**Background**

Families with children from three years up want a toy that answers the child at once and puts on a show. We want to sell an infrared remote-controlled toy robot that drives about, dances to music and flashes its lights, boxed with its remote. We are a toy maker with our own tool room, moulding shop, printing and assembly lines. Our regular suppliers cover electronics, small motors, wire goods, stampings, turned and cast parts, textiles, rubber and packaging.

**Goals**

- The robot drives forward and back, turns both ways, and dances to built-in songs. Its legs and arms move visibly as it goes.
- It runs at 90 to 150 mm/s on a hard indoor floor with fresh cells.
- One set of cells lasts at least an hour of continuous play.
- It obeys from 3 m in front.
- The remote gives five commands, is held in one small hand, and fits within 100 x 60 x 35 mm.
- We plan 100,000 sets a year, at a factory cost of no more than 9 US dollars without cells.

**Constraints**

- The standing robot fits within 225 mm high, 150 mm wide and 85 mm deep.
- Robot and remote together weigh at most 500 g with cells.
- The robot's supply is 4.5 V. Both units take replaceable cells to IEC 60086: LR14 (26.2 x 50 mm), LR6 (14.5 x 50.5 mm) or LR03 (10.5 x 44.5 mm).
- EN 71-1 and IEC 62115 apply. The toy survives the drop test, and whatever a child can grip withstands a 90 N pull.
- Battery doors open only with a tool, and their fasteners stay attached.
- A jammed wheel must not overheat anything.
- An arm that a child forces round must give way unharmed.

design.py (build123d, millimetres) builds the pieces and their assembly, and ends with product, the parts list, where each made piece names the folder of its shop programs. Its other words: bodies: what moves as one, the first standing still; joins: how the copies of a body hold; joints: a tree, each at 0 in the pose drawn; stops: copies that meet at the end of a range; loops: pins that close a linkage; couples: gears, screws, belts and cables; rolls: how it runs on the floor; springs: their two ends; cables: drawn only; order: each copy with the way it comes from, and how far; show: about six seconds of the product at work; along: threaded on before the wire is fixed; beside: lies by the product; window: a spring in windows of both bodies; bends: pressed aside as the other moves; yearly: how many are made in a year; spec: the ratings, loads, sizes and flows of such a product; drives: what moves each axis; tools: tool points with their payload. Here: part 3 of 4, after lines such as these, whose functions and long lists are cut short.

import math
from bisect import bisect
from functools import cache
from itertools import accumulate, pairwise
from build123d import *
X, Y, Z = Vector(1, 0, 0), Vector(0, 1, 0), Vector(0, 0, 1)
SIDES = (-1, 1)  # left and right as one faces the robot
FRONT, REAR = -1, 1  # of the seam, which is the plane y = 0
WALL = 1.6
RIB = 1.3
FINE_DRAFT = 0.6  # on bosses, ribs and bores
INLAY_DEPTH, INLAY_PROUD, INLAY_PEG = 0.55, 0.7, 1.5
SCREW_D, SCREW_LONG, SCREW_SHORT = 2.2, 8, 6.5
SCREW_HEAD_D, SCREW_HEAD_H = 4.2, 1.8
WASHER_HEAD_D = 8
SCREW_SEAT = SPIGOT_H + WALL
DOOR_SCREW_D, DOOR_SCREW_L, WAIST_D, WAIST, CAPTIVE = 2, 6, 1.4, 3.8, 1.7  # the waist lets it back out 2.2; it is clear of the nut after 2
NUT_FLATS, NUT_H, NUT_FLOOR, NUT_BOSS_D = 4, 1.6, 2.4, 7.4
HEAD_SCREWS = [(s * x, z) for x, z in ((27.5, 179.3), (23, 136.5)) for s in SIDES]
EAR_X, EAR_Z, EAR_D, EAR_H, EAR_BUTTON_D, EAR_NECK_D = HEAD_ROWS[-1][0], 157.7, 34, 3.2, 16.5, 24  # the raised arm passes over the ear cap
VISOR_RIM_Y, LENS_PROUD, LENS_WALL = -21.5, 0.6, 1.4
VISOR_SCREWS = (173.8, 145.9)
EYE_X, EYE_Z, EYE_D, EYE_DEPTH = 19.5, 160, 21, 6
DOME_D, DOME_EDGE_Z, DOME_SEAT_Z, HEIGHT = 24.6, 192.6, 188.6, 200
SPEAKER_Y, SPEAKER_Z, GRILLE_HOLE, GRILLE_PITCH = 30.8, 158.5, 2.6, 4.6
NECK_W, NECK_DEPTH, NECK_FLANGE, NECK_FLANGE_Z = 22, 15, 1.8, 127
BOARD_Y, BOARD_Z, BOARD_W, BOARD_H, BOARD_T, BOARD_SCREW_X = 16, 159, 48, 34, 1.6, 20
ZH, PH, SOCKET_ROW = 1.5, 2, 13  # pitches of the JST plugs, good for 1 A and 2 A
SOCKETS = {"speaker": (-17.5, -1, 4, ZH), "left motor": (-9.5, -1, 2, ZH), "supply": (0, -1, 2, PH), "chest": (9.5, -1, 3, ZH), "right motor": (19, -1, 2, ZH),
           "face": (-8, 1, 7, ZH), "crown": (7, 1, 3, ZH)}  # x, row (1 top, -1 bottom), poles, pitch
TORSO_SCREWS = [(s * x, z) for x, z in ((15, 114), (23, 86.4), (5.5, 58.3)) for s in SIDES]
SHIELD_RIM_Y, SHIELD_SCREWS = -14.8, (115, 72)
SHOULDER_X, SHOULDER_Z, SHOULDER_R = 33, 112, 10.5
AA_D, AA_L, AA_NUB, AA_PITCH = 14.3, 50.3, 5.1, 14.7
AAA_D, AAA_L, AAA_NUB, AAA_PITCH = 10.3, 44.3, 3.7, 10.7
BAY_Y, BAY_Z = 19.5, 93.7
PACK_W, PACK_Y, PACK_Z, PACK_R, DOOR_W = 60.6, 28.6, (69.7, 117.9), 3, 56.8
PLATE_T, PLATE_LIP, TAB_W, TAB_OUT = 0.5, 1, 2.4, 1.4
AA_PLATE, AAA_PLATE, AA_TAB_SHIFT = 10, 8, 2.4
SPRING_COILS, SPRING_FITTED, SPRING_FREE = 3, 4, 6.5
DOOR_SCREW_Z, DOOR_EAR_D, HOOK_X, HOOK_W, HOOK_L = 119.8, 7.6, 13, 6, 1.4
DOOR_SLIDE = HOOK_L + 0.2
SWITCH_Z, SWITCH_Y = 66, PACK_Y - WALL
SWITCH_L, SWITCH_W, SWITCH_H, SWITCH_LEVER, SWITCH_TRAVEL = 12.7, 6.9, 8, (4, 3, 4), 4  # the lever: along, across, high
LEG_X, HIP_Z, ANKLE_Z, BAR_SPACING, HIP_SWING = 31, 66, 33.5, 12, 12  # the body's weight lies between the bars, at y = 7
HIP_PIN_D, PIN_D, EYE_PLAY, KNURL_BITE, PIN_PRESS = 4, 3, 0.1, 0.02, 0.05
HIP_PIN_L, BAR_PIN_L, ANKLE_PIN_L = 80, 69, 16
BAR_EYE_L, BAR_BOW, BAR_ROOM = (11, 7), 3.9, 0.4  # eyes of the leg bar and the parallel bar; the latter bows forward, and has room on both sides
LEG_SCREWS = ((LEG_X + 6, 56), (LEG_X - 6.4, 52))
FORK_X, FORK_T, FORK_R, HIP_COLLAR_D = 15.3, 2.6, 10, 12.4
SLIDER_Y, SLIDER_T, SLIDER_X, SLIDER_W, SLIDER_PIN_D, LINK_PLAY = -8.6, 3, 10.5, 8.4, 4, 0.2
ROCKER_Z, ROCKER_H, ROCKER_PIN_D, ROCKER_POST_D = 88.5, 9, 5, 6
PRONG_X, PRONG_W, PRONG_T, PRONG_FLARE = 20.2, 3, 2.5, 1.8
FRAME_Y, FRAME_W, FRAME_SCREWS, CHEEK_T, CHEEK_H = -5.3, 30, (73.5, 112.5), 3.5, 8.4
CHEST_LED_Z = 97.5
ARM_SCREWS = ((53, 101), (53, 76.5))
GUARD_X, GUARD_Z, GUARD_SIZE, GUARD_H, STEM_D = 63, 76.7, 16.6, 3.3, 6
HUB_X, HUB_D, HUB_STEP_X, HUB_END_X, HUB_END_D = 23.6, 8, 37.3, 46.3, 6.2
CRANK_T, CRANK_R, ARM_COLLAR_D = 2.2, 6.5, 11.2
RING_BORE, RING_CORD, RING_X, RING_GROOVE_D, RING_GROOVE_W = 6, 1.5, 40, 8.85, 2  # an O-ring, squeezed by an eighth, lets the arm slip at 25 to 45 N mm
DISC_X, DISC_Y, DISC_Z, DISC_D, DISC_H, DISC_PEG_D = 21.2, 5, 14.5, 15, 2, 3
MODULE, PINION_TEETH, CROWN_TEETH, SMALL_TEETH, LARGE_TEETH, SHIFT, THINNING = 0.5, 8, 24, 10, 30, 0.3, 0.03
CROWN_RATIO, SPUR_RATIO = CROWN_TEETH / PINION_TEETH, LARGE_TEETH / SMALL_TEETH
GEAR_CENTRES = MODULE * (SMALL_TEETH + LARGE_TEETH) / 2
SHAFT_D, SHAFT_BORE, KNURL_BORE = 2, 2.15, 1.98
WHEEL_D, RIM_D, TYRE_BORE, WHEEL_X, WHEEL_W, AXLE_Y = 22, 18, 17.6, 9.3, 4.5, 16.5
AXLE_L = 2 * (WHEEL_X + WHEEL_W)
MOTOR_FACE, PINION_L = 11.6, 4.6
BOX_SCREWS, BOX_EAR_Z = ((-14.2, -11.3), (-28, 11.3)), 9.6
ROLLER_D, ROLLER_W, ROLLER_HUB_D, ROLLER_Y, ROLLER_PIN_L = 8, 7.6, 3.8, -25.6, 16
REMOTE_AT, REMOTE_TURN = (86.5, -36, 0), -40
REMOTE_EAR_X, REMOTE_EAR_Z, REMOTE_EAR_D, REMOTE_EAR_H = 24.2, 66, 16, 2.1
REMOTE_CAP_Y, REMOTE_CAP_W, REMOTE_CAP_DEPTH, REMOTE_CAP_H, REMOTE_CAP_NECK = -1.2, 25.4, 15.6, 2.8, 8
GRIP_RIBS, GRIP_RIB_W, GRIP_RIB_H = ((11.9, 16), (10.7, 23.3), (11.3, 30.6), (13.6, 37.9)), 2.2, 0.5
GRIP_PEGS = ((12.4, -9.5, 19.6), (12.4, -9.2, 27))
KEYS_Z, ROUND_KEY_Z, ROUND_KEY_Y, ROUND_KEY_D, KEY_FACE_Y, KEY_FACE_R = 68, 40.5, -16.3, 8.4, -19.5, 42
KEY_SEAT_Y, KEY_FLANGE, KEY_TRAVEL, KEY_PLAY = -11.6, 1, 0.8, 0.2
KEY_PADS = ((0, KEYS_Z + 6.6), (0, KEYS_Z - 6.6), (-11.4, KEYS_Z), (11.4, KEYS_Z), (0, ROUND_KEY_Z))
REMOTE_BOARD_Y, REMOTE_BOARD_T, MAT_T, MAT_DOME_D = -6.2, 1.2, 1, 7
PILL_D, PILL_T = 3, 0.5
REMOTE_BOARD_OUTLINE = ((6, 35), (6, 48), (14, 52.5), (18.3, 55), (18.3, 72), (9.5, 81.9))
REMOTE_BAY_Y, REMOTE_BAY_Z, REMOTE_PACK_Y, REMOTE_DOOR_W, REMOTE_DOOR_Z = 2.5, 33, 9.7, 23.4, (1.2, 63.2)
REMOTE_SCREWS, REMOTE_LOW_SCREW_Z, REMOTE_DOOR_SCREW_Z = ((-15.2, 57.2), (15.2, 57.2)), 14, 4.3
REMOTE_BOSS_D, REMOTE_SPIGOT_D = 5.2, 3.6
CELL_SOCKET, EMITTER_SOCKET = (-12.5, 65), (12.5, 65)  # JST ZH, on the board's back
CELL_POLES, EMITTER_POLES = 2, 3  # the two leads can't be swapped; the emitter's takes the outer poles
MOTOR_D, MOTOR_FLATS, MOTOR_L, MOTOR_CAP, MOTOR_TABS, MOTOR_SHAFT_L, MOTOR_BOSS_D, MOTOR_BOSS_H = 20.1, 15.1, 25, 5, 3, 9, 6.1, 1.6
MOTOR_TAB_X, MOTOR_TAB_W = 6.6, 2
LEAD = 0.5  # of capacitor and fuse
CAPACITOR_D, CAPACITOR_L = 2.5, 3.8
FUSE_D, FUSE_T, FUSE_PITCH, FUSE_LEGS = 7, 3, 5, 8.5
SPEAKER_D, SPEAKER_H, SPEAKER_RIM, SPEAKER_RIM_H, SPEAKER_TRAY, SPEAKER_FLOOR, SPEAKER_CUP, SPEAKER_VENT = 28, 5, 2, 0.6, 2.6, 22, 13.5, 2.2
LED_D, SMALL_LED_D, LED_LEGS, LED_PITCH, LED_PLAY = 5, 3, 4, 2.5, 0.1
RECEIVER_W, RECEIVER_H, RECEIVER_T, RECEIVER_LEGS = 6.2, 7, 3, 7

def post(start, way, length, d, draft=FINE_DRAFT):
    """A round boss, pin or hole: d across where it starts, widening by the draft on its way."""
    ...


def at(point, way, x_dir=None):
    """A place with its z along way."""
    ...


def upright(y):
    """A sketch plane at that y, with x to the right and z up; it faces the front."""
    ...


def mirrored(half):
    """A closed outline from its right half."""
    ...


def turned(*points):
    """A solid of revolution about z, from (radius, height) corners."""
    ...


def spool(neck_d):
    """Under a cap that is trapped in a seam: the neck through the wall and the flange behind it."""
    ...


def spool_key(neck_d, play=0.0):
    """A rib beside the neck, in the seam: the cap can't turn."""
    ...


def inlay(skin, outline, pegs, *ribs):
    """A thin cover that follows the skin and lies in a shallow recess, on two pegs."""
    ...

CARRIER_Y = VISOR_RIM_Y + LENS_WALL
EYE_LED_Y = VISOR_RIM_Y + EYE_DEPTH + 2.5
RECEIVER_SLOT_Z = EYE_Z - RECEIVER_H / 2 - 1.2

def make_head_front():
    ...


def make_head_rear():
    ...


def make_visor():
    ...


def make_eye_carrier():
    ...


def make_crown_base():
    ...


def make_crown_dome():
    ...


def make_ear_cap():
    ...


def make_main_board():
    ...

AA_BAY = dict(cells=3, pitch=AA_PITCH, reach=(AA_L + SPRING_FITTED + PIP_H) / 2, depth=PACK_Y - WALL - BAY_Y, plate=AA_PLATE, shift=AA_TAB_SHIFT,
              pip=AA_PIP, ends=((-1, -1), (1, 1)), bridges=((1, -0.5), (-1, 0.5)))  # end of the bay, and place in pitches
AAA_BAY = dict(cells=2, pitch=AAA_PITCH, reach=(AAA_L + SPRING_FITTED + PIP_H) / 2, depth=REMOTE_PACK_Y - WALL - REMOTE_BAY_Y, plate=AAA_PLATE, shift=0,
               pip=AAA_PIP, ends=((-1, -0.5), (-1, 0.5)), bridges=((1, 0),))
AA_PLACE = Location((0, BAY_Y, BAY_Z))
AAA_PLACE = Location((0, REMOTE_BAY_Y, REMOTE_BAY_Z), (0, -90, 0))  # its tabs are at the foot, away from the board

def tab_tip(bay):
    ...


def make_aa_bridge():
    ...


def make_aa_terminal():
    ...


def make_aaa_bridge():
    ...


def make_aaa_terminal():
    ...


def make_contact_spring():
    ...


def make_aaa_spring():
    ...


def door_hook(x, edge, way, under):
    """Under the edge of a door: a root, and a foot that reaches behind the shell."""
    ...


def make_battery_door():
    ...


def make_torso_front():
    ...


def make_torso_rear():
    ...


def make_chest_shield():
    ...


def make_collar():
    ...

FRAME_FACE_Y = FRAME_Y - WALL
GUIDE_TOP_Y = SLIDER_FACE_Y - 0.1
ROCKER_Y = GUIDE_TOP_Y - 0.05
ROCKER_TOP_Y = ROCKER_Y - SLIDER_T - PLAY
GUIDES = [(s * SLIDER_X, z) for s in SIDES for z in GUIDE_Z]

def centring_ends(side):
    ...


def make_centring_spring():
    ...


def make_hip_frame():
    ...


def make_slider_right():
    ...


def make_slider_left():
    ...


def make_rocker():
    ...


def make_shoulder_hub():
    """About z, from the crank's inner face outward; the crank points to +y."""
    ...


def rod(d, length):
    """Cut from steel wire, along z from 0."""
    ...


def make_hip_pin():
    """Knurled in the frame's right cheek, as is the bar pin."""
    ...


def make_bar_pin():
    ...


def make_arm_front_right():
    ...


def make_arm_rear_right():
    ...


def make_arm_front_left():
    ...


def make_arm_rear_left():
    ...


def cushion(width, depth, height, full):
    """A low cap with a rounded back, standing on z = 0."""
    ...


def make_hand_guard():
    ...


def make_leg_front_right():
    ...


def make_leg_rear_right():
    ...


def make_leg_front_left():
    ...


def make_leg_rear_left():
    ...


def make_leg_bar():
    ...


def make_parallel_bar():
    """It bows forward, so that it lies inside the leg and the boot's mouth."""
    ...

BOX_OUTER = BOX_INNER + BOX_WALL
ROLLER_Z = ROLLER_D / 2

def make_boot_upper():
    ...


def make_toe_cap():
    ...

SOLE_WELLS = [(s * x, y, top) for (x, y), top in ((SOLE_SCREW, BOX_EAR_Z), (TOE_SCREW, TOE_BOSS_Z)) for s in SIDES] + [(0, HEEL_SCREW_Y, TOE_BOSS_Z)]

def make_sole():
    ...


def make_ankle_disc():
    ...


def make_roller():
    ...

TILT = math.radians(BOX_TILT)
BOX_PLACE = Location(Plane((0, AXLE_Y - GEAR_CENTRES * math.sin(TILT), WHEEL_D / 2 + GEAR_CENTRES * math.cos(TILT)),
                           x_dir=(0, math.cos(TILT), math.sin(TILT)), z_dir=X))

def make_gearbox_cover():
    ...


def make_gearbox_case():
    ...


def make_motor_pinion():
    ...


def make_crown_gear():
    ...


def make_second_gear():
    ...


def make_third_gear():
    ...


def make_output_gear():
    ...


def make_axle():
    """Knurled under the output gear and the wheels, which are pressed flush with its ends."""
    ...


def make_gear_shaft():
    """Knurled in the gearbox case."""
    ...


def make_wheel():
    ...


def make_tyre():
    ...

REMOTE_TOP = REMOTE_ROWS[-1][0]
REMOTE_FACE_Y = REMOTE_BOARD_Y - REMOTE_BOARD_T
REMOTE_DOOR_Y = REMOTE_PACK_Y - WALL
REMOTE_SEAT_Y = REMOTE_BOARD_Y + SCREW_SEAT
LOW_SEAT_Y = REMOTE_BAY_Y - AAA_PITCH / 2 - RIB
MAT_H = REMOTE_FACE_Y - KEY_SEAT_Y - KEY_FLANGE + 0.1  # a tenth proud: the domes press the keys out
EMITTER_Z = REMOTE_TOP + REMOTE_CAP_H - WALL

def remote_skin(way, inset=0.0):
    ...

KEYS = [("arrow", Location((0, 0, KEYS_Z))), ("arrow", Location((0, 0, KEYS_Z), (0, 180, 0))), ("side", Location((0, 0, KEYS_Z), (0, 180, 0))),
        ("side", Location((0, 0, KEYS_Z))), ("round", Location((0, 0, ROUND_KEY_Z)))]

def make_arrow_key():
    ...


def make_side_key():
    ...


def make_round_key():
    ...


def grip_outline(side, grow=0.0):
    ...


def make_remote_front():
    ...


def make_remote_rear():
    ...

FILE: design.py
def make_remote_door():
    low, high = REMOTE_DOOR_Z
    with BuildPart() as door:
        with BuildSketch(upright(REMOTE_DOOR_Y)):
            with Locations((0, (low + high) / 2)):
                RectangleRounded(REMOTE_DOOR_W, high - low, 1.5)
            with Locations((0, REMOTE_DOOR_SCREW_Z)):
                Circle(CAPTIVE / 2, mode=Mode.SUBTRACT)
        extrude(amount=-WALL)
        add(door_hook(0, high - 0.1, 1, REMOTE_DOOR_Y))
        with BuildSketch(upright(REMOTE_PACK_Y)):  # thumb ribs
            with Locations(*[(0, high - 7 - 2.5 * k) for k in range(3)]):
                SlotOverall(12, 1.2)
        extrude(amount=-0.5)
    return door.part


@cache
def make_grip_right():
    with BuildSketch(upright(0)) as ribs:
        with Locations(*GRIP_RIBS):
            RectangleRounded(16, GRIP_RIB_W + 0.3, GRIP_RIB_W / 2, align=(Align.MIN, Align.CENTER))
    crest = remote_skin(FRONT, -INLAY_PROUD - GRIP_RIB_H)
    return inlay(remote_skin, grip_outline(1), GRIP_PEGS, *[rib & crest for rib in extrude(ribs.sketch, 20, taper=FINE_DRAFT).solids()])


def make_grip_left():
    return mirror(make_grip_right(), Plane.YZ)


def make_remote_ear():
    r = REMOTE_EAR_D / 2
    with BuildPart() as ear:
        with BuildSketch(Plane.XZ):
            with BuildLine():
                Polyline((0, REMOTE_EAR_H), (0, 0.03), (r, 0.1), (r - 0.05, 1.1))
                ThreePointArc((r - 0.05, 1.1), (r - 2.8, REMOTE_EAR_H - 0.5), (2.2, REMOTE_EAR_H - 0.3))
                Polyline((2.2, REMOTE_EAR_H - 0.3), (1.8, REMOTE_EAR_H), (0, REMOTE_EAR_H))
            make_face()
        revolve(axis=Axis.Z)
        add(spool(STEM_D))
        add(post((0, 0, REMOTE_EAR_H - WALL), -Z, 6, STEM_D - 2 * RIB - 0.1), mode=Mode.SUBTRACT)
    return ear.part


def make_remote_cap():
    with BuildPart() as cap:
        with Locations((0, REMOTE_CAP_Y, 0)):
            add(cushion(REMOTE_CAP_W, REMOTE_CAP_DEPTH, REMOTE_CAP_H, 2.3))
        add([spool(REMOTE_CAP_NECK), spool_key(REMOTE_CAP_NECK)])
        add([post((0, 0, EMITTER_Z - REMOTE_TOP), -Z, 6, REMOTE_CAP_NECK - 2 * WALL), post((0, 0, 0), Z, 4, SMALL_LED_D + LED_PLAY, 0)], mode=Mode.SUBTRACT)
    return cap.part


def make_key_mat():
    r, reach = MAT_DOME_D / 2, REMOTE_SCREWS[1][0]
    with BuildPart() as mat:
        with BuildSketch() as sheet:
            Polygon(*mirrored(((5.5, ROUND_KEY_Z - 5), (5.5, 50), (reach, 53.5), (reach + 1.5, KEYS_Z), (reach, KEYS_Z + 5), (6, KEYS_Z + 11))), align=None)
            fillet(sheet.vertices(), 1.5)
            with Locations(*REMOTE_SCREWS):
                Circle(REMOTE_BOSS_D / 2 + 0.1, mode=Mode.SUBTRACT)
        extrude(amount=MAT_T)
        with Locations(*KEY_PADS):
            add(turned((0, MAT_T - 0.1), (r + 0.3, MAT_T - 0.1), (r - 0.9, MAT_H - 1), (r - 1, MAT_H), (0, MAT_H)))
            add(turned((0, -1), (r - 0.3, -1), (r - 0.3, MAT_T - 0.4), (r - 1.5, MAT_H - 1.2), (r - 1.75, MAT_H - 1.2), (r - 1.85, KEY_TRAVEL + PILL_T),
                       (0, KEY_TRAVEL + PILL_T)), mode=Mode.SUBTRACT)  # leaves a stud, which is moulded onto the carbon pill
    return mat.part


def make_remote_board():
    with BuildPart() as board:
        with BuildSketch() as outline:
            Polygon(*mirrored(REMOTE_BOARD_OUTLINE), align=None)
            fillet(outline.vertices(), 1)
            with Locations(*REMOTE_SCREWS):
                Circle(REMOTE_SPIGOT_D / 2 + 0.05, mode=Mode.SUBTRACT)
        extrude(amount=REMOTE_BOARD_T)
    return board.part


# ---------------------------------------------------------------- bought parts

ON_FLOOR = (Align.CENTER, Align.CENTER, Align.MIN)
HANGING = (Align.CENTER, Align.CENTER, Align.MAX)


def screw(shank, head_d=SCREW_HEAD_D):
    """A pan head with a cross recess, bearing on z = 0; a larger head_d gives it a washer."""
    head = SCREW_HEAD_D / 2
    rim = ((head, 0.5), (head_d / 2, 0.5), (head_d / 2, 0)) if head_d > SCREW_HEAD_D else ((head, 0),)
    with BuildPart() as body:
        add(turned((0, SCREW_HEAD_H), (head - 0.7, SCREW_HEAD_H), (head, 1), *rim, *shank))
        with Locations((0, 0, SCREW_HEAD_H)):
            for turn in (0, 90):
                Box(2.2, 0.5, 1, rotation=(0, 0, turn), align=HANGING, mode=Mode.SUBTRACT)
    return body.part


def tapping_screw(length, head_d=SCREW_HEAD_D):
    return screw(((SCREW_D / 2, 0), (SCREW_D / 2, 1.75 - length), (0.2, -length), (0, -length)), head_d)


def make_door_screw():
    r = DOOR_SCREW_D / 2
    return screw(((WAIST_D / 2, 0), (WAIST_D / 2, -WAIST), (r, -WAIST), (r, 0.2 - DOOR_SCREW_L), (r - 0.2, -DOOR_SCREW_L), (0, -DOOR_SCREW_L)))


def make_door_nut():
    with BuildPart() as nut:
        with BuildSketch():
            RegularPolygon(NUT_FLATS / 2, 6, major_radius=False)
            Circle(DOOR_SCREW_D / 2, mode=Mode.SUBTRACT)
        extrude(amount=NUT_H)
    return nut.part


def make_key_pill():
    with BuildPart() as pill:
        Cylinder(PILL_D / 2, PILL_T, align=ON_FLOOR)
    return pill.part


def make_capacitor():
    """Its leads lie along x."""
    with BuildPart() as capacitor:
        Cylinder(CAPACITOR_D / 2, CAPACITOR_L, rotation=(0, 90, 0))
        fillet(capacitor.edges().filter_by(GeomType.CIRCLE), 0.7)
        Box(2 * MOTOR_TAB_X + 1, LEAD, LEAD)
    return capacitor.part


def make_fuse():
    """A disc about z, with its leads toward +y."""
    with BuildPart() as fuse:
        Cylinder(FUSE_D / 2, FUSE_T)
        fillet(fuse.edges().filter_by(GeomType.CIRCLE), 1)
        with Locations(*[(s * FUSE_PITCH / 2, FUSE_LEGS / 2, 0) for s in SIDES]):
            Box(LEAD, FUSE_LEGS, LEAD)
    return fuse.part


def make_motor():
    with BuildPart() as motor:
        for top, less, length in ((0, 0, MOTOR_L - MOTOR_CAP), (MOTOR_CAP - MOTOR_L, 1, MOTOR_CAP)):  # can and end cap
            with BuildSketch(Plane.XY.offset(top)):
                Circle((MOTOR_D - less) / 2)
                Rectangle(MOTOR_D + 1, MOTOR_FLATS - less, mode=Mode.INTERSECT)
            extrude(amount=-length)
        fillet(motor.faces().sort_by(Axis.Z)[-1].edges(), 0.9)
        Cylinder(MOTOR_BOSS_D / 2, MOTOR_BOSS_H, align=ON_FLOOR)
        Cylinder(SHAFT_D / 2 + 0.02, 2 * MOTOR_BOSS_H + 2, mode=Mode.SUBTRACT)
        with Locations((0, 0, -MOTOR_L)):
            Cylinder(MOTOR_BOSS_D / 2, MOTOR_TABS / 2, align=HANGING)
            with Locations(*[(s * MOTOR_TAB_X, 0, 0) for s in SIDES]):
                Box(0.4, MOTOR_TAB_W, MOTOR_TABS, align=HANGING)
    return motor.part


def make_motor_shaft():
    with BuildPart() as shaft:
        with Locations((0, 0, MOTOR_SHAFT_L)):
            Cylinder(SHAFT_D / 2, MOTOR_SHAFT_L + MOTOR_BOSS_H + 0.9, align=HANGING)
        chamfer(shaft.edges().group_by(Axis.Z)[-1], 0.2)
    return shaft.part


SPEAKER_TAB_Y = -(SPEAKER_FLOOR + SPEAKER_CUP) / 4

def make_speaker_basket():
    a, b, g = SPEAKER_D / 2 - SPEAKER_RIM - 0.8, SPEAKER_FLOOR / 2, -SPEAKER_RIM_H
    with BuildPart() as basket:
        add(turned((0, -SPEAKER_TRAY), (b, -SPEAKER_TRAY), (a, g), (SPEAKER_D / 2, g), (SPEAKER_D / 2, g - 0.5), (a + 0.5, g - 0.5),
                   (b + 0.4, -SPEAKER_TRAY - 0.5), (0, -SPEAKER_TRAY - 0.5)))
        with PolarLocations(-SPEAKER_TAB_Y, 6):
            Hole(SPEAKER_VENT / 2)
        with Locations((0, 0, -SPEAKER_H)):
            Cylinder(SPEAKER_CUP / 2, SPEAKER_H - SPEAKER_TRAY, align=ON_FLOOR)  # the magnet in its cup
        fillet(basket.edges().group_by(Axis.Z)[0], 0.5)
    return basket.part


def make_speaker_cone():
    a, g, c = SPEAKER_D / 2 - SPEAKER_RIM, -SPEAKER_RIM_H, SPEAKER_CUP * 0.36
    roll, low = 0.07 * SPEAKER_D, -SPEAKER_TRAY + 0.6
    with BuildPart() as cone:
        with BuildSketch(Plane.XZ):  # rim, roll, cone and dome: one curve drawn twice, 0.25 apart
            with BuildLine():
                for up in (0, 0.25):
                    Line((a - 0.02, g + up), (a - 0.8, g + up))
                    ThreePointArc((a - 0.8, g + up), (a - 0.8 - roll / 2, g + up + 0.1 * roll), (a - 0.8 - roll, g + up))
                    Line((a - 0.8 - roll, g + up), (c, low + up))
                    ThreePointArc((c, low + up), (c / 2, low + up + 0.19 * c), (0, low + up + 0.25 * c))
                Line((a - 0.02, g), (a - 0.02, g + 0.25))
                Line((0, low + 0.25 * c), (0, low + 0.25 * c + 0.25))
            make_face()
        revolve(axis=Axis.Z)
    return cone.part


def make_speaker_gasket():
    with BuildPart() as gasket:
        Cylinder(SPEAKER_D / 2, SPEAKER_RIM_H, align=HANGING)
        Hole(SPEAKER_D / 2 - SPEAKER_RIM)
    return gasket.part


def make_speaker_terminals():
    with BuildPart() as terminals:
        with Locations((0, SPEAKER_TAB_Y, -SPEAKER_TRAY - 0.5)):
            Box(5.1, 3.6, 0.6, align=HANGING)
            with Locations(*[(s * 1.35, 0, -0.6) for s in SIDES]):
                Cylinder(1.1, 0.2, align=HANGING)  # solder
    return terminals.part


def make_led(d=LED_D):
    """Its flange stands on z = 0."""
    top = 1.72 * d
    with BuildPart() as led:
        Cylinder(d / 2, top, align=ON_FLOOR)
        fillet(led.edges().group_by(Axis.Z)[-1], d / 2 - 0.15)
        Cylinder(d / 2 + 0.4, 1, align=ON_FLOOR)
        with Locations(*[(s * LED_PITCH / 2, 0, 0) for s in SIDES]):
            Box(0.5, 0.5, LED_LEGS, align=HANGING)
    return led.part


RECEIVER_PINS = (-2.5, 0, 2.5)


def make_receiver():
    """It lies on z = 0 and looks to +z; its leads are bent back."""
    drop = RECEIVER_H / 2 + 1.2
    with BuildPart() as receiver:
        Box(RECEIVER_W, RECEIVER_H, RECEIVER_T, align=ON_FLOOR)
        with Locations((0, 0.5, RECEIVER_T)):
            Sphere(2)
        for x in RECEIVER_PINS:
            with Locations((x, -drop, 1.25)):
                Box(0.5, 0.5, RECEIVER_LEGS, align=HANGING)
                Box(0.5, 1.5, 0.5, align=(Align.CENTER, Align.MIN, Align.MAX))
    return receiver.part


SWITCH_PINS, SWITCH_LEGS = (-4.7, 0, 4.7), 3.2


def make_switch_body():
    with BuildPart() as body:
        Box(SWITCH_L, SWITCH_W, SWITCH_H, align=HANGING)
        Box(SWITCH_LEVER[0] + SWITCH_TRAVEL + 0.2, SWITCH_LEVER[1] + 0.2, 2, mode=Mode.SUBTRACT)
        with Locations(*[(x, 0, -SWITCH_H) for x in SWITCH_PINS]):
            Box(1.2, 0.4, SWITCH_LEGS, align=HANGING)
    return body.part


def make_switch_lever():
    with BuildPart() as lever:
        with Locations((-SWITCH_TRAVEL / 2, 0, -0.95)):
            Box(*SWITCH_LEVER[:2], SWITCH_LEVER[2] + 0.95, align=ON_FLOOR)
    return lever.part


def make_clutch_ring():
    with BuildPart() as ring:
        Torus((RING_BORE + RING_CORD) / 2, RING_CORD / 2)
    return ring.part


def cell(d, length, nub):
    r, shoulder = d / 2, length - 1.2
    return turned((0, 0), (r - 0.4, 0), (r, 0.5), (r, shoulder - 0.5), (r - 0.4, shoulder), (nub / 2, shoulder), (nub / 2, length), (0, length))


# ---------------------------------------------------------------- assembly


def forward(x, y, z):
    return at((x, y, z), -Y, X)


def backward(x, y, z):
    return at((x, y, z), Y, -X)


def outward(x, y, z):
    """On the left and on the right, with y toward the back."""
    return [at((s * x, y, z), X * s, Z * -s) for s in SIDES]


def plate_places(bay, kind):
    return [at((end * bay["reach"], 0, place * bay["pitch"]), X * end, Z * -end) for end, place in bay[kind]]


def cell_places(bay, lift):
    """From the minus end of each cell; they lie head to tail."""
    return [at(((-1) ** k * (lift - bay["reach"]), 0, (k - (bay["cells"] - 1) / 2) * bay["pitch"]), X * (-1) ** k) for k in range(bay["cells"])]


HERE = Location()
BOOTS = [Location((s * LEG_X, 0, 0)) for s in SIDES]
BOXES = [boot * BOX_PLACE for boot in BOOTS]
UPPER_SHAFT, AXLE = Location((0, 0, 0), (0, 0, -90)), Location((0, -GEAR_CENTRES, 0), (0, 0, 90 + 180 / SMALL_TEETH))  # a tooth meets a gap
MOTOR = at((-MOTOR_FACE, 0, 0), X, Z)
CAPACITOR = MOTOR * Location((0, (MOTOR_TAB_W + LEAD) / 2, LEAD / 2 - MOTOR_L - MOTOR_TABS - 0.05))  # across the motor's tabs
WHEELS = [box * AXLE * at((0, 0, s * WHEEL_X), Z * s) for box in BOXES for s in SIDES]
SPEAKER = backward(0, SPEAKER_Y, SPEAKER_Z)
RECEIVER = forward(0, VISOR_RIM_Y, EYE_Z)
SWITCH = at((0, SWITCH_Y, SWITCH_Z), Y, X)
AA_TAB = Vector(AA_BAY["reach"] + PLATE_T / 2, BAY_Y + tab_tip(AA_BAY) + 0.3, AA_PITCH - AA_TAB_SHIFT)  # plus; z is from the bay's middle
FUSE = at((AA_TAB.X + (PLATE_T + LEAD) / 2, AA_TAB.Y - FUSE_PITCH / 2, BAY_Z + AA_TAB.Z + 0.6 - FUSE_LEGS), X, Y)  # one lead lies on the plus tab
BOARD = forward(0, BOARD_Y, BOARD_Z)
LAMPS = [*(forward(s * EYE_X, EYE_LED_Y + 1, EYE_Z) for s in SIDES), Location((0, 0, DOME_SEAT_Z - LENS_WALL - 1)), forward(0, FRAME_Y + 1, CHEST_LED_Z)]
REMOTE = Location(REMOTE_AT, (0, 0, REMOTE_TURN))
EMITTER = REMOTE * Location((0, 0, EMITTER_Z - 1))

if __name__ == "__main__":
    long_screw, short_screw, washer_screw = tapping_screw(SCREW_LONG), tapping_screw(SCREW_SHORT), tapping_screw(SCREW_SHORT, WASHER_HEAD_D)
    door_screw, door_nut, contact_spring, led = make_door_screw(), make_door_nut(), make_contact_spring(), make_led()
    centring_spring, capacitor, key_pill = make_centring_spring(), make_capacitor(), make_key_pill()
    ear_cap, aa_bridge, aa_terminal, aaa_terminal = make_ear_cap(), make_aa_bridge(), make_aa_terminal(), make_aaa_terminal()
    aa_cell, aaa_cell, aaa_spring = cell(AA_D, AA_L, AA_NUB), cell(AAA_D, AAA_L, AAA_NUB), make_aaa_spring()
    hub, guard, leg_bar, parallel_bar = make_shoulder_hub(), make_hand_guard(), make_leg_bar(), make_parallel_bar()
    upper, toe_cap, sole, disc, roller = make_boot_upper(), make_toe_cap(), make_sole(), make_ankle_disc(), make_roller()
    box_cover, box_case, motor, motor_shaft, pinion = make_gearbox_cover(), make_gearbox_case(), make_motor(), make_motor_shaft(), make_motor_pinion()
    crown_gear, second_gear, third_gear, output_gear = make_crown_gear(), make_second_gear(), make_third_gear(), make_output_gear()
    axle, wheel, tyre, clutch_ring = make_axle(), make_wheel(), make_tyre(), make_clutch_ring()
    gear_shaft, ankle_pin, roller_pin = make_gear_shaft(), rod(PIN_D, ANKLE_PIN_L), rod(SHAFT_D, ROLLER_PIN_L)
    arrow_key, side_key, remote_ear = make_arrow_key(), make_side_key(), make_remote_ear()
    assembly = Compound(children=[
        HERE * make_torso_rear(),  # Torso rear-1
        HERE * make_torso_front(),  # Torso front-1
        *[backward(x, SCREW_SEAT, z) * long_screw for x, z in TORSO_SCREWS],  # Torso screw
        HERE * make_chest_shield(),  # Chest shield-1
        *[backward(0, SHIELD_RIM_Y, z) * short_screw for z in SHIELD_SCREWS],  # Shield screw
        HERE * make_collar(),  # Collar-1
        HERE * make_battery_door(),  # Battery door-1
        backward(0, PACK_Y, DOOR_SCREW_Z) * door_screw,  # Door screw-1
        backward(0, PACK_Y - WALL - NUT_FLOOR - NUT_H, DOOR_SCREW_Z) * door_nut,  # Door nut-1
        *[AA_PLACE * place * aa_bridge for place in plate_places(AA_BAY, "bridges")],  # AA bridge
        *[AA_PLACE * place * aa_terminal for place in plate_places(AA_BAY, "ends")],  # AA terminal
        *[AA_PLACE * place * contact_spring for place in cell_places(AA_BAY, 0)],  # AA spring
        *[AA_PLACE * place * aa_cell for place in cell_places(AA_BAY, SPRING_FITTED)],  # AA cell
        FUSE * make_fuse(),  # Fuse-1
        SWITCH * make_switch_body(),  # Switch-1
        SWITCH * make_switch_lever(),  # Switch lever-1
        BOARD * make_main_board(),  # Main board-1
        *[forward(s * BOARD_SCREW_X, BOARD_Y - BOARD_T, BOARD_Z) * short_screw for s in SIDES],  # Board screw
        HERE * make_head_rear(),  # Head rear-1
        HERE * make_head_front(),  # Head front-1
        *[backward(x, SCREW_SEAT, z) * long_screw for x, z in HEAD_SCREWS],  # Head screw
        HERE * make_visor(),  # Visor-1
        HERE * make_eye_carrier(),  # Eye carrier-1
        *[backward(0, CARRIER_Y, z) * long_screw for z in VISOR_SCREWS],  # Visor screw
        HERE * make_crown_base(),  # Crown base-1
        Location((0, 0, DOME_SEAT_Z)) * make_crown_dome(),  # Crown dome-1
        *[place * ear_cap for place in outward(EAR_X, 0, EAR_Z)],  # Ear cap
        *[place * led for place in LAMPS],  # LED
        RECEIVER * make_receiver(),  # Infrared receiver-1
        SPEAKER * make_speaker_basket(),  # Speaker-1
        SPEAKER * make_speaker_cone(),  # Speaker cone-1
        SPEAKER * make_speaker_gasket(),  # Speaker gasket-1
        SPEAKER * make_speaker_terminals(),  # Speaker terminals-1
        HERE * make_hip_frame(),  # Hip frame-1
        *[forward(0, FRAME_FACE_Y, z) * long_screw for z in FRAME_SCREWS],  # Frame screw
        at((-HIP_PIN_L / 2, 0, HIP_Z), X) * make_hip_pin(),  # Hip pin-1
        at((-BAR_PIN_L / 2, BAR_SPACING, HIP_Z), X) * make_bar_pin(),  # Bar pin-1
        HERE * make_slider_left(),  # Slider left-1
        HERE * make_slider_right(),  # Slider right-1
        *[Location(centring_ends(s)[0]) * centring_spring for s in SIDES],  # Centring spring
        *[forward(x, GUIDE_TOP_Y, z) * washer_screw for x, z in GUIDES],  # Guide screw
        forward(0, ROCKER_Y, ROCKER_Z) * make_rocker(),  # Rocker-1
        forward(0, ROCKER_TOP_Y, ROCKER_Z) * washer_screw,  # Rocker screw-1
        *[place * hub for place in outward(HUB_X, 0, SHOULDER_Z)],  # Shoulder hub
        *[place * washer_screw for place in outward(HUB_END_X, 0, SHOULDER_Z)],  # Hub screw
        *[place * clutch_ring for place in outward(RING_X, 0, SHOULDER_Z)],  # Clutch ring
        HERE * make_arm_front_left(),  # Arm front left-1
        HERE * make_arm_rear_left(),  # Arm rear left-1
        HERE * make_arm_front_right(),  # Arm front right-1
        HERE * make_arm_rear_right(),  # Arm rear right-1
        *[backward(s * x, SCREW_SEAT, z) * long_screw for s in SIDES for x, z in ARM_SCREWS],  # Arm screw
        *[place * guard for place in outward(GUARD_X, 0, GUARD_Z)],  # Hand guard
        HERE * make_leg_front_left(),  # Leg front left-1
        HERE * make_leg_rear_left(),  # Leg rear left-1
        HERE * make_leg_front_right(),  # Leg front right-1
        HERE * make_leg_rear_right(),  # Leg rear right-1
        *[backward(s * x, SCREW_SEAT, z) * long_screw for s in SIDES for x, z in LEG_SCREWS],  # Leg screw
        *[boot * at((0, 0, ANKLE_Z), X, Z) * leg_bar for boot in BOOTS],  # Leg bar
        *[boot * at((0, BAR_SPACING, ANKLE_Z), X, Z) * parallel_bar for boot in BOOTS],  # Parallel bar
        *[boot * at((-ANKLE_PIN_L / 2, y, ANKLE_Z), X) * ankle_pin for boot in BOOTS for y in (0, BAR_SPACING)],  # Ankle pin
        *[boot * upper for boot in BOOTS],  # Boot upper
        *[boot * toe_cap for boot in BOOTS],  # Toe cap
        *[boot * sole for boot in BOOTS],  # Sole
        *[boot * at((x, y, top - WALL), -Z) * long_screw for boot in BOOTS for x, y, top in SOLE_WELLS],  # Sole screw
        *[boot * place * disc for boot in BOOTS for place in outward(DISC_X, DISC_Y, DISC_Z)],  # Ankle disc
        *[boot * at((0, ROLLER_Y, ROLLER_Z), X) * roller for boot in BOOTS],  # Roller
        *[boot * at((-ROLLER_PIN_L / 2, ROLLER_Y, ROLLER_Z), X) * roller_pin for boot in BOOTS],  # Roller pin
        *[box * box_cover for box in BOXES],  # Gearbox cover
        *[box * box_case for box in BOXES],  # Gearbox case
        *[box * at((x, y, -WALL), -Z) * long_screw for box in BOXES for x, y in BOX_SCREWS],  # Gearbox screw
        *[box * MOTOR * motor for box in BOXES],  # Motor
        *[box * MOTOR * motor_shaft for box in BOXES],  # Motor shaft
        *[box * CAPACITOR * capacitor for box in BOXES],  # Motor capacitor
        *[box * MOTOR * Location((0, 0, MOTOR_SHAFT_L - PINION_L), (0, 0, 180 / PINION_TEETH)) * pinion for box in BOXES],  # Motor pinion
        *[box * Location((0, 0, -BOX_OUTER)) * gear_shaft for box in BOXES],  # Gear shaft
        *[box * UPPER_SHAFT * crown_gear for box in BOXES],  # Crown gear
        *[box * AXLE * second_gear for box in BOXES],  # Second gear
        *[box * UPPER_SHAFT * third_gear for box in BOXES],  # Third gear
        *[box * AXLE * output_gear for box in BOXES],  # Output gear
        *[box * AXLE * Location((0, 0, -AXLE_L / 2)) * axle for box in BOXES],  # Axle
        *[place * wheel for place in WHEELS],  # Wheel
        *[place * tyre for place in WHEELS],  # Tyre
        REMOTE * make_remote_front(),  # Remote front-1
        REMOTE * make_remote_rear(),  # Remote rear-1
        *[REMOTE * backward(x, REMOTE_SEAT_Y, z) * long_screw for x, z in REMOTE_SCREWS],  # Remote screw
        REMOTE * backward(0, LOW_SEAT_Y, REMOTE_LOW_SCREW_Z) * long_screw,  # Remote low screw-1
        REMOTE * make_remote_door(),  # Remote door-1
        REMOTE * backward(0, REMOTE_PACK_Y, REMOTE_DOOR_SCREW_Z) * door_screw,  # Door screw-2
        REMOTE * backward(0, REMOTE_DOOR_Y - NUT_FLOOR - NUT_H, REMOTE_DOOR_SCREW_Z) * door_nut,  # Door nut-2
        *[REMOTE * place * arrow_key for kind, place in KEYS if kind == "arrow"],  # Arrow key
        *[REMOTE * place * side_key for kind, place in KEYS if kind == "side"],  # Side key
        REMOTE * KEYS[-1][1] * make_round_key(),  # Round key-1
        REMOTE * forward(0, REMOTE_FACE_Y, 0) * make_key_mat(),  # Key mat-1
        *[REMOTE * forward(x, REMOTE_FACE_Y - KEY_TRAVEL, z) * key_pill for x, z in KEY_PADS],  # Key pill
        REMOTE * forward(0, REMOTE_BOARD_Y, 0) * make_remote_board(),  # Remote board-1
        REMOTE * make_grip_left(),  # Grip left-1
        REMOTE * make_grip_right(),  # Grip right-1
        *[REMOTE * place * remote_ear for place in outward(REMOTE_EAR_X, 0, REMOTE_EAR_Z)],  # Remote ear
        REMOTE * Location((0, 0, REMOTE_TOP)) * make_remote_cap(),  # Remote cap-1
        EMITTER * make_led(SMALL_LED_D),  # Infrared LED-1
        REMOTE * AAA_PLACE * plate_places(AAA_BAY, "bridges")[0] * make_aaa_bridge(),  # AAA bridge-1
        *[REMOTE * AAA_PLACE * place * aaa_terminal for place in plate_places(AAA_BAY, "ends")],  # AAA terminal
        *[REMOTE * AAA_PLACE * place * aaa_spring for place in cell_places(AAA_BAY, 0)],  # AAA spring
        *[REMOTE * AAA_PLACE * place * aaa_cell for place in cell_places(AAA_BAY, SPRING_FITTED)],  # AAA cell
    ])


# ---------------------------------------------------------------- wiring

HANDS = (("left", -1, 1), ("right", 1, 2))  # name, side, number of its copies
WIRE_D, SUPPLY_WIRE_D = 0.8, 1.2  # AWG 28, good for 1.4 A; AWG 24, good for 3.5 A


def spot(place, *point):
    return list((place * Location(point or (0, 0, 0))).position)


def wire(colour, *runs, d=WIRE_D):
    """Each run is a body and the points that the wire passes on it."""
    stops = [(body, Vector(p)) for body, *points in runs for p in points]
    steps = [(b - a).normalized() for (_, a), (_, b) in pairwise(stops)]
    ways = [(a + b).normalized() for a, b in zip([steps[0], *steps], [*steps, steps[-1]])]
    return {"d": d, "finish": f"{colour} plastic", "through": [[body, list(p), list(way)] for (body, p), way in zip(stops, ways)]}


def pole_x(name, pole):
    """Of a socket on the main board; poles count from the left."""
    x, row, poles, pitch = SOCKETS[name]
    return x + (pole - (poles - 1) / 2) * pitch


def outer_pole(name, side):
    """The first or the last of a socket."""
    x, row, poles, pitch = SOCKETS[name]
    return 0 if side < 0 else poles - 1


def plug(name, pole):
    """The way out of a pole."""
    return [(pole_x(name, pole), BOARD_Y - BOARD_T - out, BOARD_Z + SOCKETS[name][1] * SOCKET_ROW) for out in (2, 6)]


def to_torso(name, pole, lane):
    """Down through the neck. The lead is laid in before the chest is closed, and its plug hangs out of the neck until the head is on."""
    x = pole_x(name, pole)
    return [*plug(name, pole), (x * 0.92, 3.6, 143.5), ((x + lane) / 2, 1.5, 137), (lane, 1.5, NECK_FLANGE_Z + 2), (lane, 1.5, NECK_FLANGE_Z - 4)]


def face_wires():
    """One lead for eyes and receiver; its loop lets the face be held off while it is plugged in."""
    eyes = [[spot(lamp, s * LED_PITCH / 2, down, -LED_LEGS - back) for down, back in ((-12, 1), (-5, 4.5), (-0.6, 2.6), (0, -0.5))] for lamp in LAMPS[:2] for s in SIDES]
    receiver = [[(x, VISOR_RIM_Y + RECEIVER_LEGS + back, RECEIVER_SLOT_Z - down) for down, back in ((9, 5), (3.6, 4.2), (0.5, 1.4), (0, -1.6))] for x in RECEIVER_PINS]
    for pole, (colour, end) in enumerate(zip(("red", "black", "yellow", "black", "red", "red", "black"), (*eyes[:2], *receiver, *eyes[2:]))):
        x, to = pole_x("face", pole), end[0][0]
        loop = [(x + (to - x) * part, y, z) for part, y, z in ((0, 3, 169.5), (0.1, 0.5, 161), (0.3, -0.5, 149), (0.5, -2, 141), (0.7, -6, 138.5), (0.85, -9.3, 141.5))]
        yield wire(colour, ("torso", *plug("face", pole), *loop, *end))


def head_wires():
    for colour, s in zip(("red", "black"), SIDES):
        pole = outer_pole("crown", s)
        x = pole_x("crown", pole)
        yield wire(colour, ("torso", *plug("crown", pole), (x, 0, 171), (x - 2, -5, 172), (s + 1.5, -5, 175), (s * 1.2, -1, 177.5),
                            *(spot(LAMPS[2], s * LED_PITCH / 2, 0, up - LED_LEGS) for up in (-1.5, 0.5))))
        pole = outer_pole("speaker", s)
        x = pole_x("speaker", pole)
        yield wire("white", ("torso", *plug("speaker", pole), (x + 0.3, 5, 144.3), (x + 1.2, 5, 140.5), (x + 2.5, 9, 138.8), (x + 6, 16, 139.5), (s * 1.2 - 6, 20.5, 144.5),
                             *(spot(SPEAKER, -s * 1.35 + aside, SPEAKER_TAB_Y - drop, -SPEAKER_TRAY - back) for aside, drop, back in ((1.2, 1.2, 4.5), (0, 0, 1.3)))))


def chest_wires():
    for colour, s in zip(("red", "black"), SIDES):
        pole, lane = outer_pole("chest", s), 3.4 + s / 2
        yield wire(colour, ("torso", *to_torso("chest", pole, lane), (lane + 2, 1.5, 113), (lane + 1, 3, 105), (s + 1, 4, 100.5),
                            *(spot(LAMPS[3], s * LED_PITCH / 2, up, -LED_LEGS - back) for up, back in ((0.5, 1.8), (0, -0.4)))))


def supply_wires():
    pin_y, pin_z = SWITCH_Y - SWITCH_H - SWITCH_LEGS / 2, SWITCH_Z + 0.4
    from_fuse = (spot(FUSE, -FUSE_PITCH / 2, FUSE_LEGS - 3, -LEAD), (25, 5.6, 102), (20, 8.2, 97), (11, 9, 88), (5, 9.2, 78.5), (3.4, 10.4, 73), (3, 13.8, 70),
                 (3.4, 15.7, 68.3), (SWITCH_PINS[2], pin_y, pin_z))
    to_board = (*to_torso("supply", 1, 0.7), (3.9, 5.5, 114), (3.5, 8.5, 104), (-1, 9, 90), (-3.6, 9.2, 78.5), (-3.6, 10.4, 73), (-2.3, 13.8, 70), (-1.1, 15.7, 68.3),
                (SWITCH_PINS[1], pin_y, pin_z))
    minus = (*to_torso("supply", 0, -0.7), (-3.9, 5.5, 114), (-6, 8.5, 103), (-12, 9, 90), (-18, 9, 82.5), (-23, 9.2, 81), (0.6 - AA_TAB.X, AA_TAB.Y, BAY_Z - AA_TAB.Z))
    for colour, points in (("red", from_fuse), ("red", to_board), ("black", minus)):
        yield wire(colour, ("torso", *points), d=SUPPLY_WIRE_D)


def motor_wires(hand, s, n):
    """Down through neck, hip and leg, between the two bars, and over the gearbox."""
    box, tab = BOXES[n - 1], -MOTOR_FACE - MOTOR_L - MOTOR_TABS + 0.8
    between = (BAR_SPACING - BAR_BOW) / 2
    for pole, (colour, t) in enumerate(zip(("red", "black"), SIDES)):
        lane, y = s * 6 + t / 2, between + 0.8 + t * s * 0.5
        hip = ("torso", *to_torso(f"{hand} motor", pole, lane), (lane + s * 2.3, 2.5, 113), (lane + s * 4.5, y, 102), (s * 16, y + 1.5, 88), (s * 16.5, y + 0.5, 75),
               (s * 16.6, y, 70), (s * 17.8, y, 67.2), (s * 20.6, y, HIP_Z))
        leg = (f"{hand} leg", (s * 24, y, HIP_Z - 1), (s * 27.8 + t / 2, between + 0.3, 61), *((s * LEG_X + t / 2, between, z) for z in (55, 47)))
        boot = (f"{hand} boot", (s * LEG_X + t * 2.6, between - 0.3, 42), (s * LEG_X + t * 4.4, -1, 39), (s * LEG_X + t * 6, -8, 35),
                *(spot(box, x, y, t * z) for x, y, z in ((-25.5, 12, 9), (-30, 8.6, 9.9), (-36, 6.6, 10), (tab - 0.2, 4, 9.1), (tab, 0.6, MOTOR_TAB_X + 0.4))))
        yield wire(colour, hip, leg, boot)


def remote_wires():
    # these lie in the remote, which is listed with the torso
    # the cells' lead runs the whole length of the bay, so the shells open like a book while it is plugged in
    tab = (REMOTE_BAY_Y + tab_tip(AAA_BAY) + 0.6, REMOTE_BAY_Z - AAA_BAY["reach"] + 0.2)
    for s, colour in zip(SIDES, ("red", "black")):
        (x, z), side = CELL_SOCKET, s * (CELL_POLES - 1) * ZH / 2
        cells = ((s * AAA_PITCH / 2, *tab), (s * AAA_PITCH / 2, -5.8, 15), (s * 2 - 5, -5.6, 26), (s / 2 - 8.5, -5.3, 38), (s / 2 - 8.8, -5.2, 52), (s / 2 - 8.6, -5.1, 59),
                 (s / 2 - 7.6, -2.8, 62.3), (side - 6.4, 1.2, 63.3), (side - 8, 4.5, z - 0.7), (x + side + 1.1, 4, z), (x + side, 1, z), (x + side, REMOTE_BOARD_Y + 2, z))
        yield wire(colour, ("torso", *(spot(REMOTE, *p) for p in cells)))
        (x, z), side = EMITTER_SOCKET, s * (EMITTER_POLES - 1) * ZH / 2
        emitter = ((s * 1.4, 0.5, 75), (s + 2.5, 2.6, 70.5), (side + 7, 4.8, 66.5), (x + side - 1.5, 4.4, z), (x + side, 1.2, z), (x + side, REMOTE_BOARD_Y + 2, z))
        yield wire(colour, ("torso", spot(EMITTER, s * LED_PITCH / 2, 0, 0.4 - LED_LEGS), *(spot(REMOTE, *p) for p in emitter)))


CABLES = [*supply_wires(), *(cable for side in HANDS for cable in motor_wires(*side)), *face_wires(), *head_wires(), *chest_wires(), *remote_wires()]

# ---------------------------------------------------------------- the product

WHITE, BLACK, BLUE, GREY, DARK, SILVER, NATURAL = (f"{colour} plastic" for colour in ("#f2f2ee", "#17130f", "#3b2a9c", "#a9b0b4", "#4d4d4d", "#9ea3aa", "#ece8dc"))
ACETAL = "acetal (POM)"
KEY_COPIES = {"forward key": "Arrow key-1", "back key": "Arrow key-2", "left key": "Side key-1", "right key": "Side key-2", "dance key": "Round key-1"}
MOTOR_NAME, SPEAKER_NAME = "small brushed DC motor 130, 6 V, 12500 rpm, knurled shaft", "small loudspeaker 28 x 5, 8 ohm, 0.5 W"
SWITCH_NAME = "slide switch SPDT, 12.7 x 6.9, 4 mm travel, lever 4, 3 A"
REMOTE_BACK = (REMOTE * Location(Y)).position - REMOTE.position
MOTOR_AXIS = Vector(0, math.cos(TILT), math.sin(TILT))


def made(material, finish, *names):
    return {name: {"folder": name.lower().replace(" ", "_"), "material": material, "finish": finish} for name in names}


def bought(what, *names, **more):
    return {name: {"bought": what, **more} for name in names}


def thread(d, pitch, start, end):
    return [{"male": True, "d": d, "pitch": pitch, "from": [0, 0, -start], "to": [0, 0, -end]}]


def copies(name, *numbers):
    return [f"{name}-{n}" for n in numbers]


def share(name, n, each):
    """The copies of one side, where each side has several."""
    return copies(name, *range(each * (n - 1) + 1, each * n + 1))


def put(what, way=None, travel=25, **more):
    step = {"put": [what] if isinstance(what, str) else what, **more}
    return step if way is None else step | {"from": list(way), "travel": travel}


def group(name, *steps):
    return {"group": name, "steps": list(steps)}


def hinge(name, on, moves, point, axis, **more):
    return {"name": name, "type": "hinge", "on": on, "moves": moves, "at": list(point), "axis": list(axis), **more}


def slide(name, moves, point, axis, **more):
    # the keys slide in the remote, a thing of its own that is listed with the torso
    return {"name": name, "type": "slide", "on": "torso", "moves": moves, "at": list(point), "axis": list(axis), **more}


def slot(slotted, pinned, point, axis, along):
    return {"between": [slotted, pinned], "type": "slot", "at": list(point), "axis": list(axis), "along": list(along)}


def side_bodies(hand, n):
    one = lambda *names: [f"{name}-{n}" for name in names]
    return {
        f"{hand} leg": [f"Leg front {hand}-1", f"Leg rear {hand}-1", *one("Leg bar"), *share("Leg screw", n, 2)],
        f"{hand} bar": one("Parallel bar"),
        f"{hand} boot": [*one("Boot upper", "Toe cap", "Sole", "Gearbox cover", "Gearbox case", "Motor", "Motor capacitor", "Gear shaft", "Roller pin"),
                         *share("Ankle pin", n, 2), *share("Ankle disc", n, 2), *share("Gearbox screw", n, 2), *share("Sole screw", n, len(SOLE_WELLS))],
        f"{hand} wheels": [*one("Axle", "Output gear"), *share("Wheel", n, 2), *share("Tyre", n, 2)],
        f"{hand} third gear": one("Third gear"),
        f"{hand} second gear": one("Second gear"),
        f"{hand} crown gear": one("Crown gear"),
        f"{hand} rotor": one("Motor shaft", "Motor pinion"),
        f"{hand} roller": one("Roller"),
        f"{hand} slider": [f"Slider {hand}-1"],
        f"{hand} hub": one("Shoulder hub", "Hub screw"),
        f"{hand} arm": [f"Arm front {hand}-1", f"Arm rear {hand}-1", *one("Clutch ring", "Hand guard"), *share("Arm screw", n, 2)],
    }


def side_joins(hand, n):
    pairs = [("Gear shaft", "Gearbox case"), ("Motor pinion", "Motor shaft"), ("Output gear", "Axle")]
    return [*([f"{a}-{n}", f"{b}-{n}", "press"] for a, b in pairs), [f"Motor capacitor-{n}", f"Motor-{n}", "solder"],
            *([copy, f"Gearbox {half}-{n}", "press"] for copy in share("Ankle pin", n, 2) for half in ("case", "cover")),
            *([copy, f"Axle-{n}", "press"] for copy in share("Wheel", n, 2)),
            *([a, b, "press"] for a, b in zip(share("Tyre", n, 2), share("Wheel", n, 2))),
            *([copy, f"Boot upper-{n}", "glue"] for copy in share("Ankle disc", n, 2))]


def side_joints(hand, s, n):
    x, box, boot = s * LEG_X, BOXES[n - 1], f"{hand} boot"
    turning = (("wheels", box * AXLE, X), ("third gear", box, X), ("second gear", box * AXLE, X), ("crown gear", box, X), ("rotor", box * MOTOR, MOTOR_AXIS),
               ("roller", Location((x, ROLLER_Y, ROLLER_Z)), X))
    # the stride has no motor of its own: one boot's wheels draw it ahead of the other, against the centring springs
    return [hinge(f"{hand} hip", "torso", f"{hand} leg", (x, 0, HIP_Z), X, **({"range": [-HIP_SWING, HIP_SWING], "holds_by": "load"} if s > 0 else {})),
            hinge(f"{hand} ankle", f"{hand} leg", boot, (x, 0, ANKLE_Z), X),
            hinge(f"{hand} bar", "torso", f"{hand} bar", (x, BAR_SPACING, HIP_Z), X),
            slide(f"{hand} slider", f"{hand} slider", (s * SLIDER_X, SLIDER_Y, ROCKER_Z), Z),
            hinge(f"{hand} shoulder", "torso", f"{hand} hub", (s * SHOULDER_X, 0, SHOULDER_Z), X),
            hinge(f"{hand} clutch", f"{hand} hub", f"{hand} arm", (s * RING_X, 0, SHOULDER_Z), X, range=[-180, 180],  # by hand, full circle
                  holds_by=[f"Clutch ring-{n}", f"Shoulder hub-{n}"]),
            *(hinge(f"{hand} {name}", boot, f"{hand} {name}", spot(place), axis) for name, place, axis in turning)]


def side_loops(hand, s):
    return [{"between": [f"{hand} bar", f"{hand} boot"], "at": [s * LEG_X, BAR_SPACING, ANKLE_Z], "axis": list(X)},
            slot(f"{hand} leg", f"{hand} slider", (s * (FORK_X + FORK_T / 2), -FORK_R, HIP_Z), X, Y),
            slot("rocker", f"{hand} slider", (s * SLIDER_X, ROCKER_Y - SLIDER_T / 2, ROCKER_Z), Y, X),
            slot(f"{hand} slider", f"{hand} hub", (s * (PRONG_X + PRONG_W / 2), CRANK_R, SHOULDER_Z), X, Y)]

def side_couples(hand, n):
    train = (("wheels", "Output gear"), ("third gear", "Third gear"), ("second gear", "Second gear"), ("crown gear", "Crown gear"), ("rotor", "Motor pinion"))
    return [{"follows": f"{hand} {fast}", "drive": f"{hand} {slow}", "ratio": -(CROWN_RATIO if fast == "rotor" else SPUR_RATIO),
             "between": [f"{small}-{n}", f"{large}-{n}"]}
            for (slow, large), (fast, small) in pairwise(train)]


def side_steps(hand, s, n):
    """A boot with its drive and bars, and an arm, each built aside."""
    wheels, tyres, discs = share("Wheel", n, 2), share("Tyre", n, 2), share("Ankle disc", n, 2)
    return [
        group(f"{hand} motor", put([f"Motor-{n}", f"Motor shaft-{n}"]), put(f"Motor pinion-{n}", MOTOR_AXIS), put(f"Motor capacitor-{n}", -MOTOR_AXIS)),
        group(f"{hand} axle", put(f"Axle-{n}"), put(f"Output gear-{n}", X)),
        *(group(f"{hand} wheel {k + 1}", put(wheels[k]), put(tyres[k], X * side)) for k, side in enumerate(SIDES)),
        group(f"{hand} roller", put(f"Roller-{n}"), put(f"Roller pin-{n}", X)),
        group(f"{hand} upper", put(f"Boot upper-{n}"), *(put(disc, X * side) for disc, side in zip(discs, SIDES))),
        group(f"{hand} gearbox", put(f"Gearbox case-{n}"), put([f"Gear shaft-{n}", *share("Ankle pin", n, 2)], -X), put(f"@{hand} axle", -X, 35),
              *(put(part, -X) for part in (f"Third gear-{n}", f"@{hand} motor", f"Crown gear-{n}", f"Second gear-{n}")),
              put([f"Leg bar-{n}", f"Parallel bar-{n}"], -X), put(f"Gearbox cover-{n}", -X),
              put(share("Gearbox screw", n, 2), -X), *(put(f"@{hand} wheel {k + 1}", X * side) for k, side in enumerate(SIDES))),
        group(f"{hand} boot", put(f"Sole-{n}"), put(f"@{hand} roller", Z), put(f"@{hand} gearbox", Z), put(f"Toe cap-{n}", Z, 75),
              put(f"@{hand} upper", path=[list(Z * 19), list(Y * 2.2), list(Z * 56)]),  # its mouth steps round the parallel bar's eye
              put(share("Sole screw", n, len(SOLE_WELLS)), -Z)),
        group(f"{hand} hub", put(f"Shoulder hub-{n}"), put(f"Clutch ring-{n}", X * s), put(f"Hub screw-{n}", X * s)),
        group(f"{hand} arm", put(f"Arm rear {hand}-1"), put([f"@{hand} hub", f"Hand guard-{n}"], -Y), put(f"Arm front {hand}-1", -Y, 30),
              put(share("Arm screw", n, 2), Y)),
    ]


def leg_steps(hand, s, n):
    return [put(f"@{hand} boot", X * s, 30), put(f"Leg rear {hand}-1", Y, 30), put(f"Leg front {hand}-1", -Y, 30), put(share("Leg screw", n, 2), Y)]


SPRING_SEATS = (("AA spring-1", "AA terminal-1"), ("AA spring-2", "AA bridge-1"), ("AA spring-3", "AA bridge-2"), ("AAA spring-1", "AAA terminal-1"),
                ("AAA spring-2", "AAA bridge-1"))
PILLS = share("Key pill", 1, len(KEY_PADS))
SPEAKER_PARTS = ["Speaker-1", "Speaker cone-1", "Speaker gasket-1", "Speaker terminals-1"]
ORDER = [
    *(step for side in HANDS for step in side_steps(*side)),
    *(group(plate, put(plate), put(spring, (X if spring.startswith("AA ") else Z) * (1 if spring[-1] in "13" else -1))) for spring, plate in SPRING_SEATS),
    group("legs", put("Hip frame-1"), put("LED-4", Y), put(["Hip pin-1", "Bar pin-1"], X, 70), *(step for side in HANDS for step in leg_steps(*side)),
          put(copies("Centring spring", 1, 2), -Y), put(["Slider left-1", "Slider right-1"], -Y, 30), put(copies("Guide screw", 1, 2, 3, 4), -Y), put("Rocker-1", -Y), put("Rocker screw-1", -Y)),
    group("chest", put("Torso front-1"), put("Collar-1", -Y), put("Chest shield-1", Y, 30), put(copies("Shield screw", 1, 2), Y)),
    group("eyes", put("Eye carrier-1"), put(copies("LED", 1, 2), Y), put("Infrared receiver-1", -Y)),
    group("face", put("Head front-1"), put("Visor-1", Y, 40), put("@eyes", Y, 40), put(copies("Visor screw", 1, 2), Y)),
    group("crown", put("Crown base-1"), put("LED-3", -Z), put("Crown dome-1", Z)),
    group("nape", put("Head rear-1"), put(SPEAKER_PARTS, -Y, 40), put("Main board-1", -Y), put(copies("Board screw", 1, 2), -Y)),
    group("key mat", put("Key mat-1"), put(PILLS, REMOTE_BACK, 5)),
    group("remote cap", put("Remote cap-1"), put("Infrared LED-1", -Z)),
    group("remote back", put("Remote rear-1"), put("Door nut-2", -REMOTE_BACK), put(["@AAA terminal-1", "@AAA bridge-1", "AAA terminal-2"], REMOTE_BACK)),
    group("remote", put("Remote front-1"), put(["Grip left-1", "Grip right-1"], -REMOTE_BACK), put(list(KEY_COPIES.values()), REMOTE_BACK),
          put("@key mat", REMOTE_BACK),
          put("Remote board-1", REMOTE_BACK), put(["@remote cap", *copies("Remote ear", 1, 2)], REMOTE_BACK), put("@remote back", REMOTE_BACK),
          put([*copies("Remote screw", 1, 2), "Remote low screw-1"], REMOTE_BACK), put(copies("AAA cell", 1, 2), REMOTE_BACK),
          put("Remote door-1", path=[list(Z * -DOOR_SLIDE), list(REMOTE_BACK * 15)]), put("Door screw-2", REMOTE_BACK)),
    put("Torso rear-1"), put("Door nut-1", -Y, 35),
    put(["@AA terminal-1", "@AA bridge-1", "@AA bridge-2", "AA terminal-2"], Y),
    put("Fuse-1", -Y), put(["Switch-1", "Switch lever-1"], -Y, 35),
    put(["@left arm", "@right arm"], -Y, 40),
    put("@legs", -Y, 70), put(copies("Frame screw", 1, 2), -Y),
    put("@chest", -Y, 45), put(copies("Torso screw", *range(1, 7)), Y, 35),
    # all seven leads are plugged in once the crown is on, through the open front of the head
    put("@nape", Y, 45), put(["@crown", *copies("Ear cap", 1, 2)], -Y, 30), put("@face", -Y, 45), put(copies("Head screw", 1, 2, 3, 4), Y, 35),
    put(copies("AA cell", 1, 2, 3), Y), put("Battery door-1", path=[list(Z * DOOR_SLIDE), list(Y * 15)]), put("Door screw-1", Y),
    put("@remote", X, 60),
]

product = {
    "name": "Infrared dancing toy robot with remote control",
    "yearly": 100000,
    "pieces": {
        **made("ABS", WHITE, "Head front", "Head rear", "Eye carrier", "Torso front", "Torso rear", "Battery door", "Boot upper", "Remote front", "Remote rear",
               "Remote door",
               *(f"{limb} {half} {hand}" for limb in ("Arm", "Leg") for half in ("front", "rear") for hand in ("left", "right"))),
        **made("ABS", BLACK, "Crown base", "Ear cap", "Collar", "Hand guard", "Toe cap", "Sole", "Ankle disc"),
        **made("PC", BLUE, "Visor", "Crown dome", "Chest shield"),
        **made("ABS", NATURAL, "Hip frame"),
        **made(ACETAL, NATURAL, "Slider left", "Slider right", "Rocker", "Shoulder hub", "Leg bar", "Parallel bar", "Roller", "Wheel",
               "Gearbox cover", "Gearbox case", "Motor pinion", "Crown gear", "Second gear", "Third gear", "Output gear"),
        **made("TPE", "black rubber", "Tyre"),
        **made("ABS", GREY, "Arrow key", "Side key", "Round key"),
        **made("ABS", SILVER, "Grip left", "Grip right"),
        **made("ABS", DARK, "Remote ear", "Remote cap"),
        **made("silicone", "grey rubber", "Key mat"),
        **made("stainless steel 304", "stainless steel", "Hip pin", "Bar pin", "Axle", "Gear shaft"),
        **made("steel DC01", "nickel", "AA bridge", "AA terminal", "AAA bridge", "AAA terminal"),
        "AA spring": {"folder": "contact_spring", "material": "spring steel", "finish": "nickel"},
        **made("spring steel", "nickel", "AAA spring"),
        **made("spring steel", "zinc steel", "Centring spring"),
        **made("FR4", "green", "Main board", "Remote board"),
        **bought(f"TAPPING {SCREW_D}x{SCREW_LONG}", "Torso screw", "Head screw", "Visor screw", "Frame screw", "Arm screw", "Leg screw", "Sole screw",
                 "Gearbox screw", "Remote screw", "Remote low screw"),
        **bought(f"TAPPING {SCREW_D}x{SCREW_SHORT}", "Shield screw", "Board screw"),
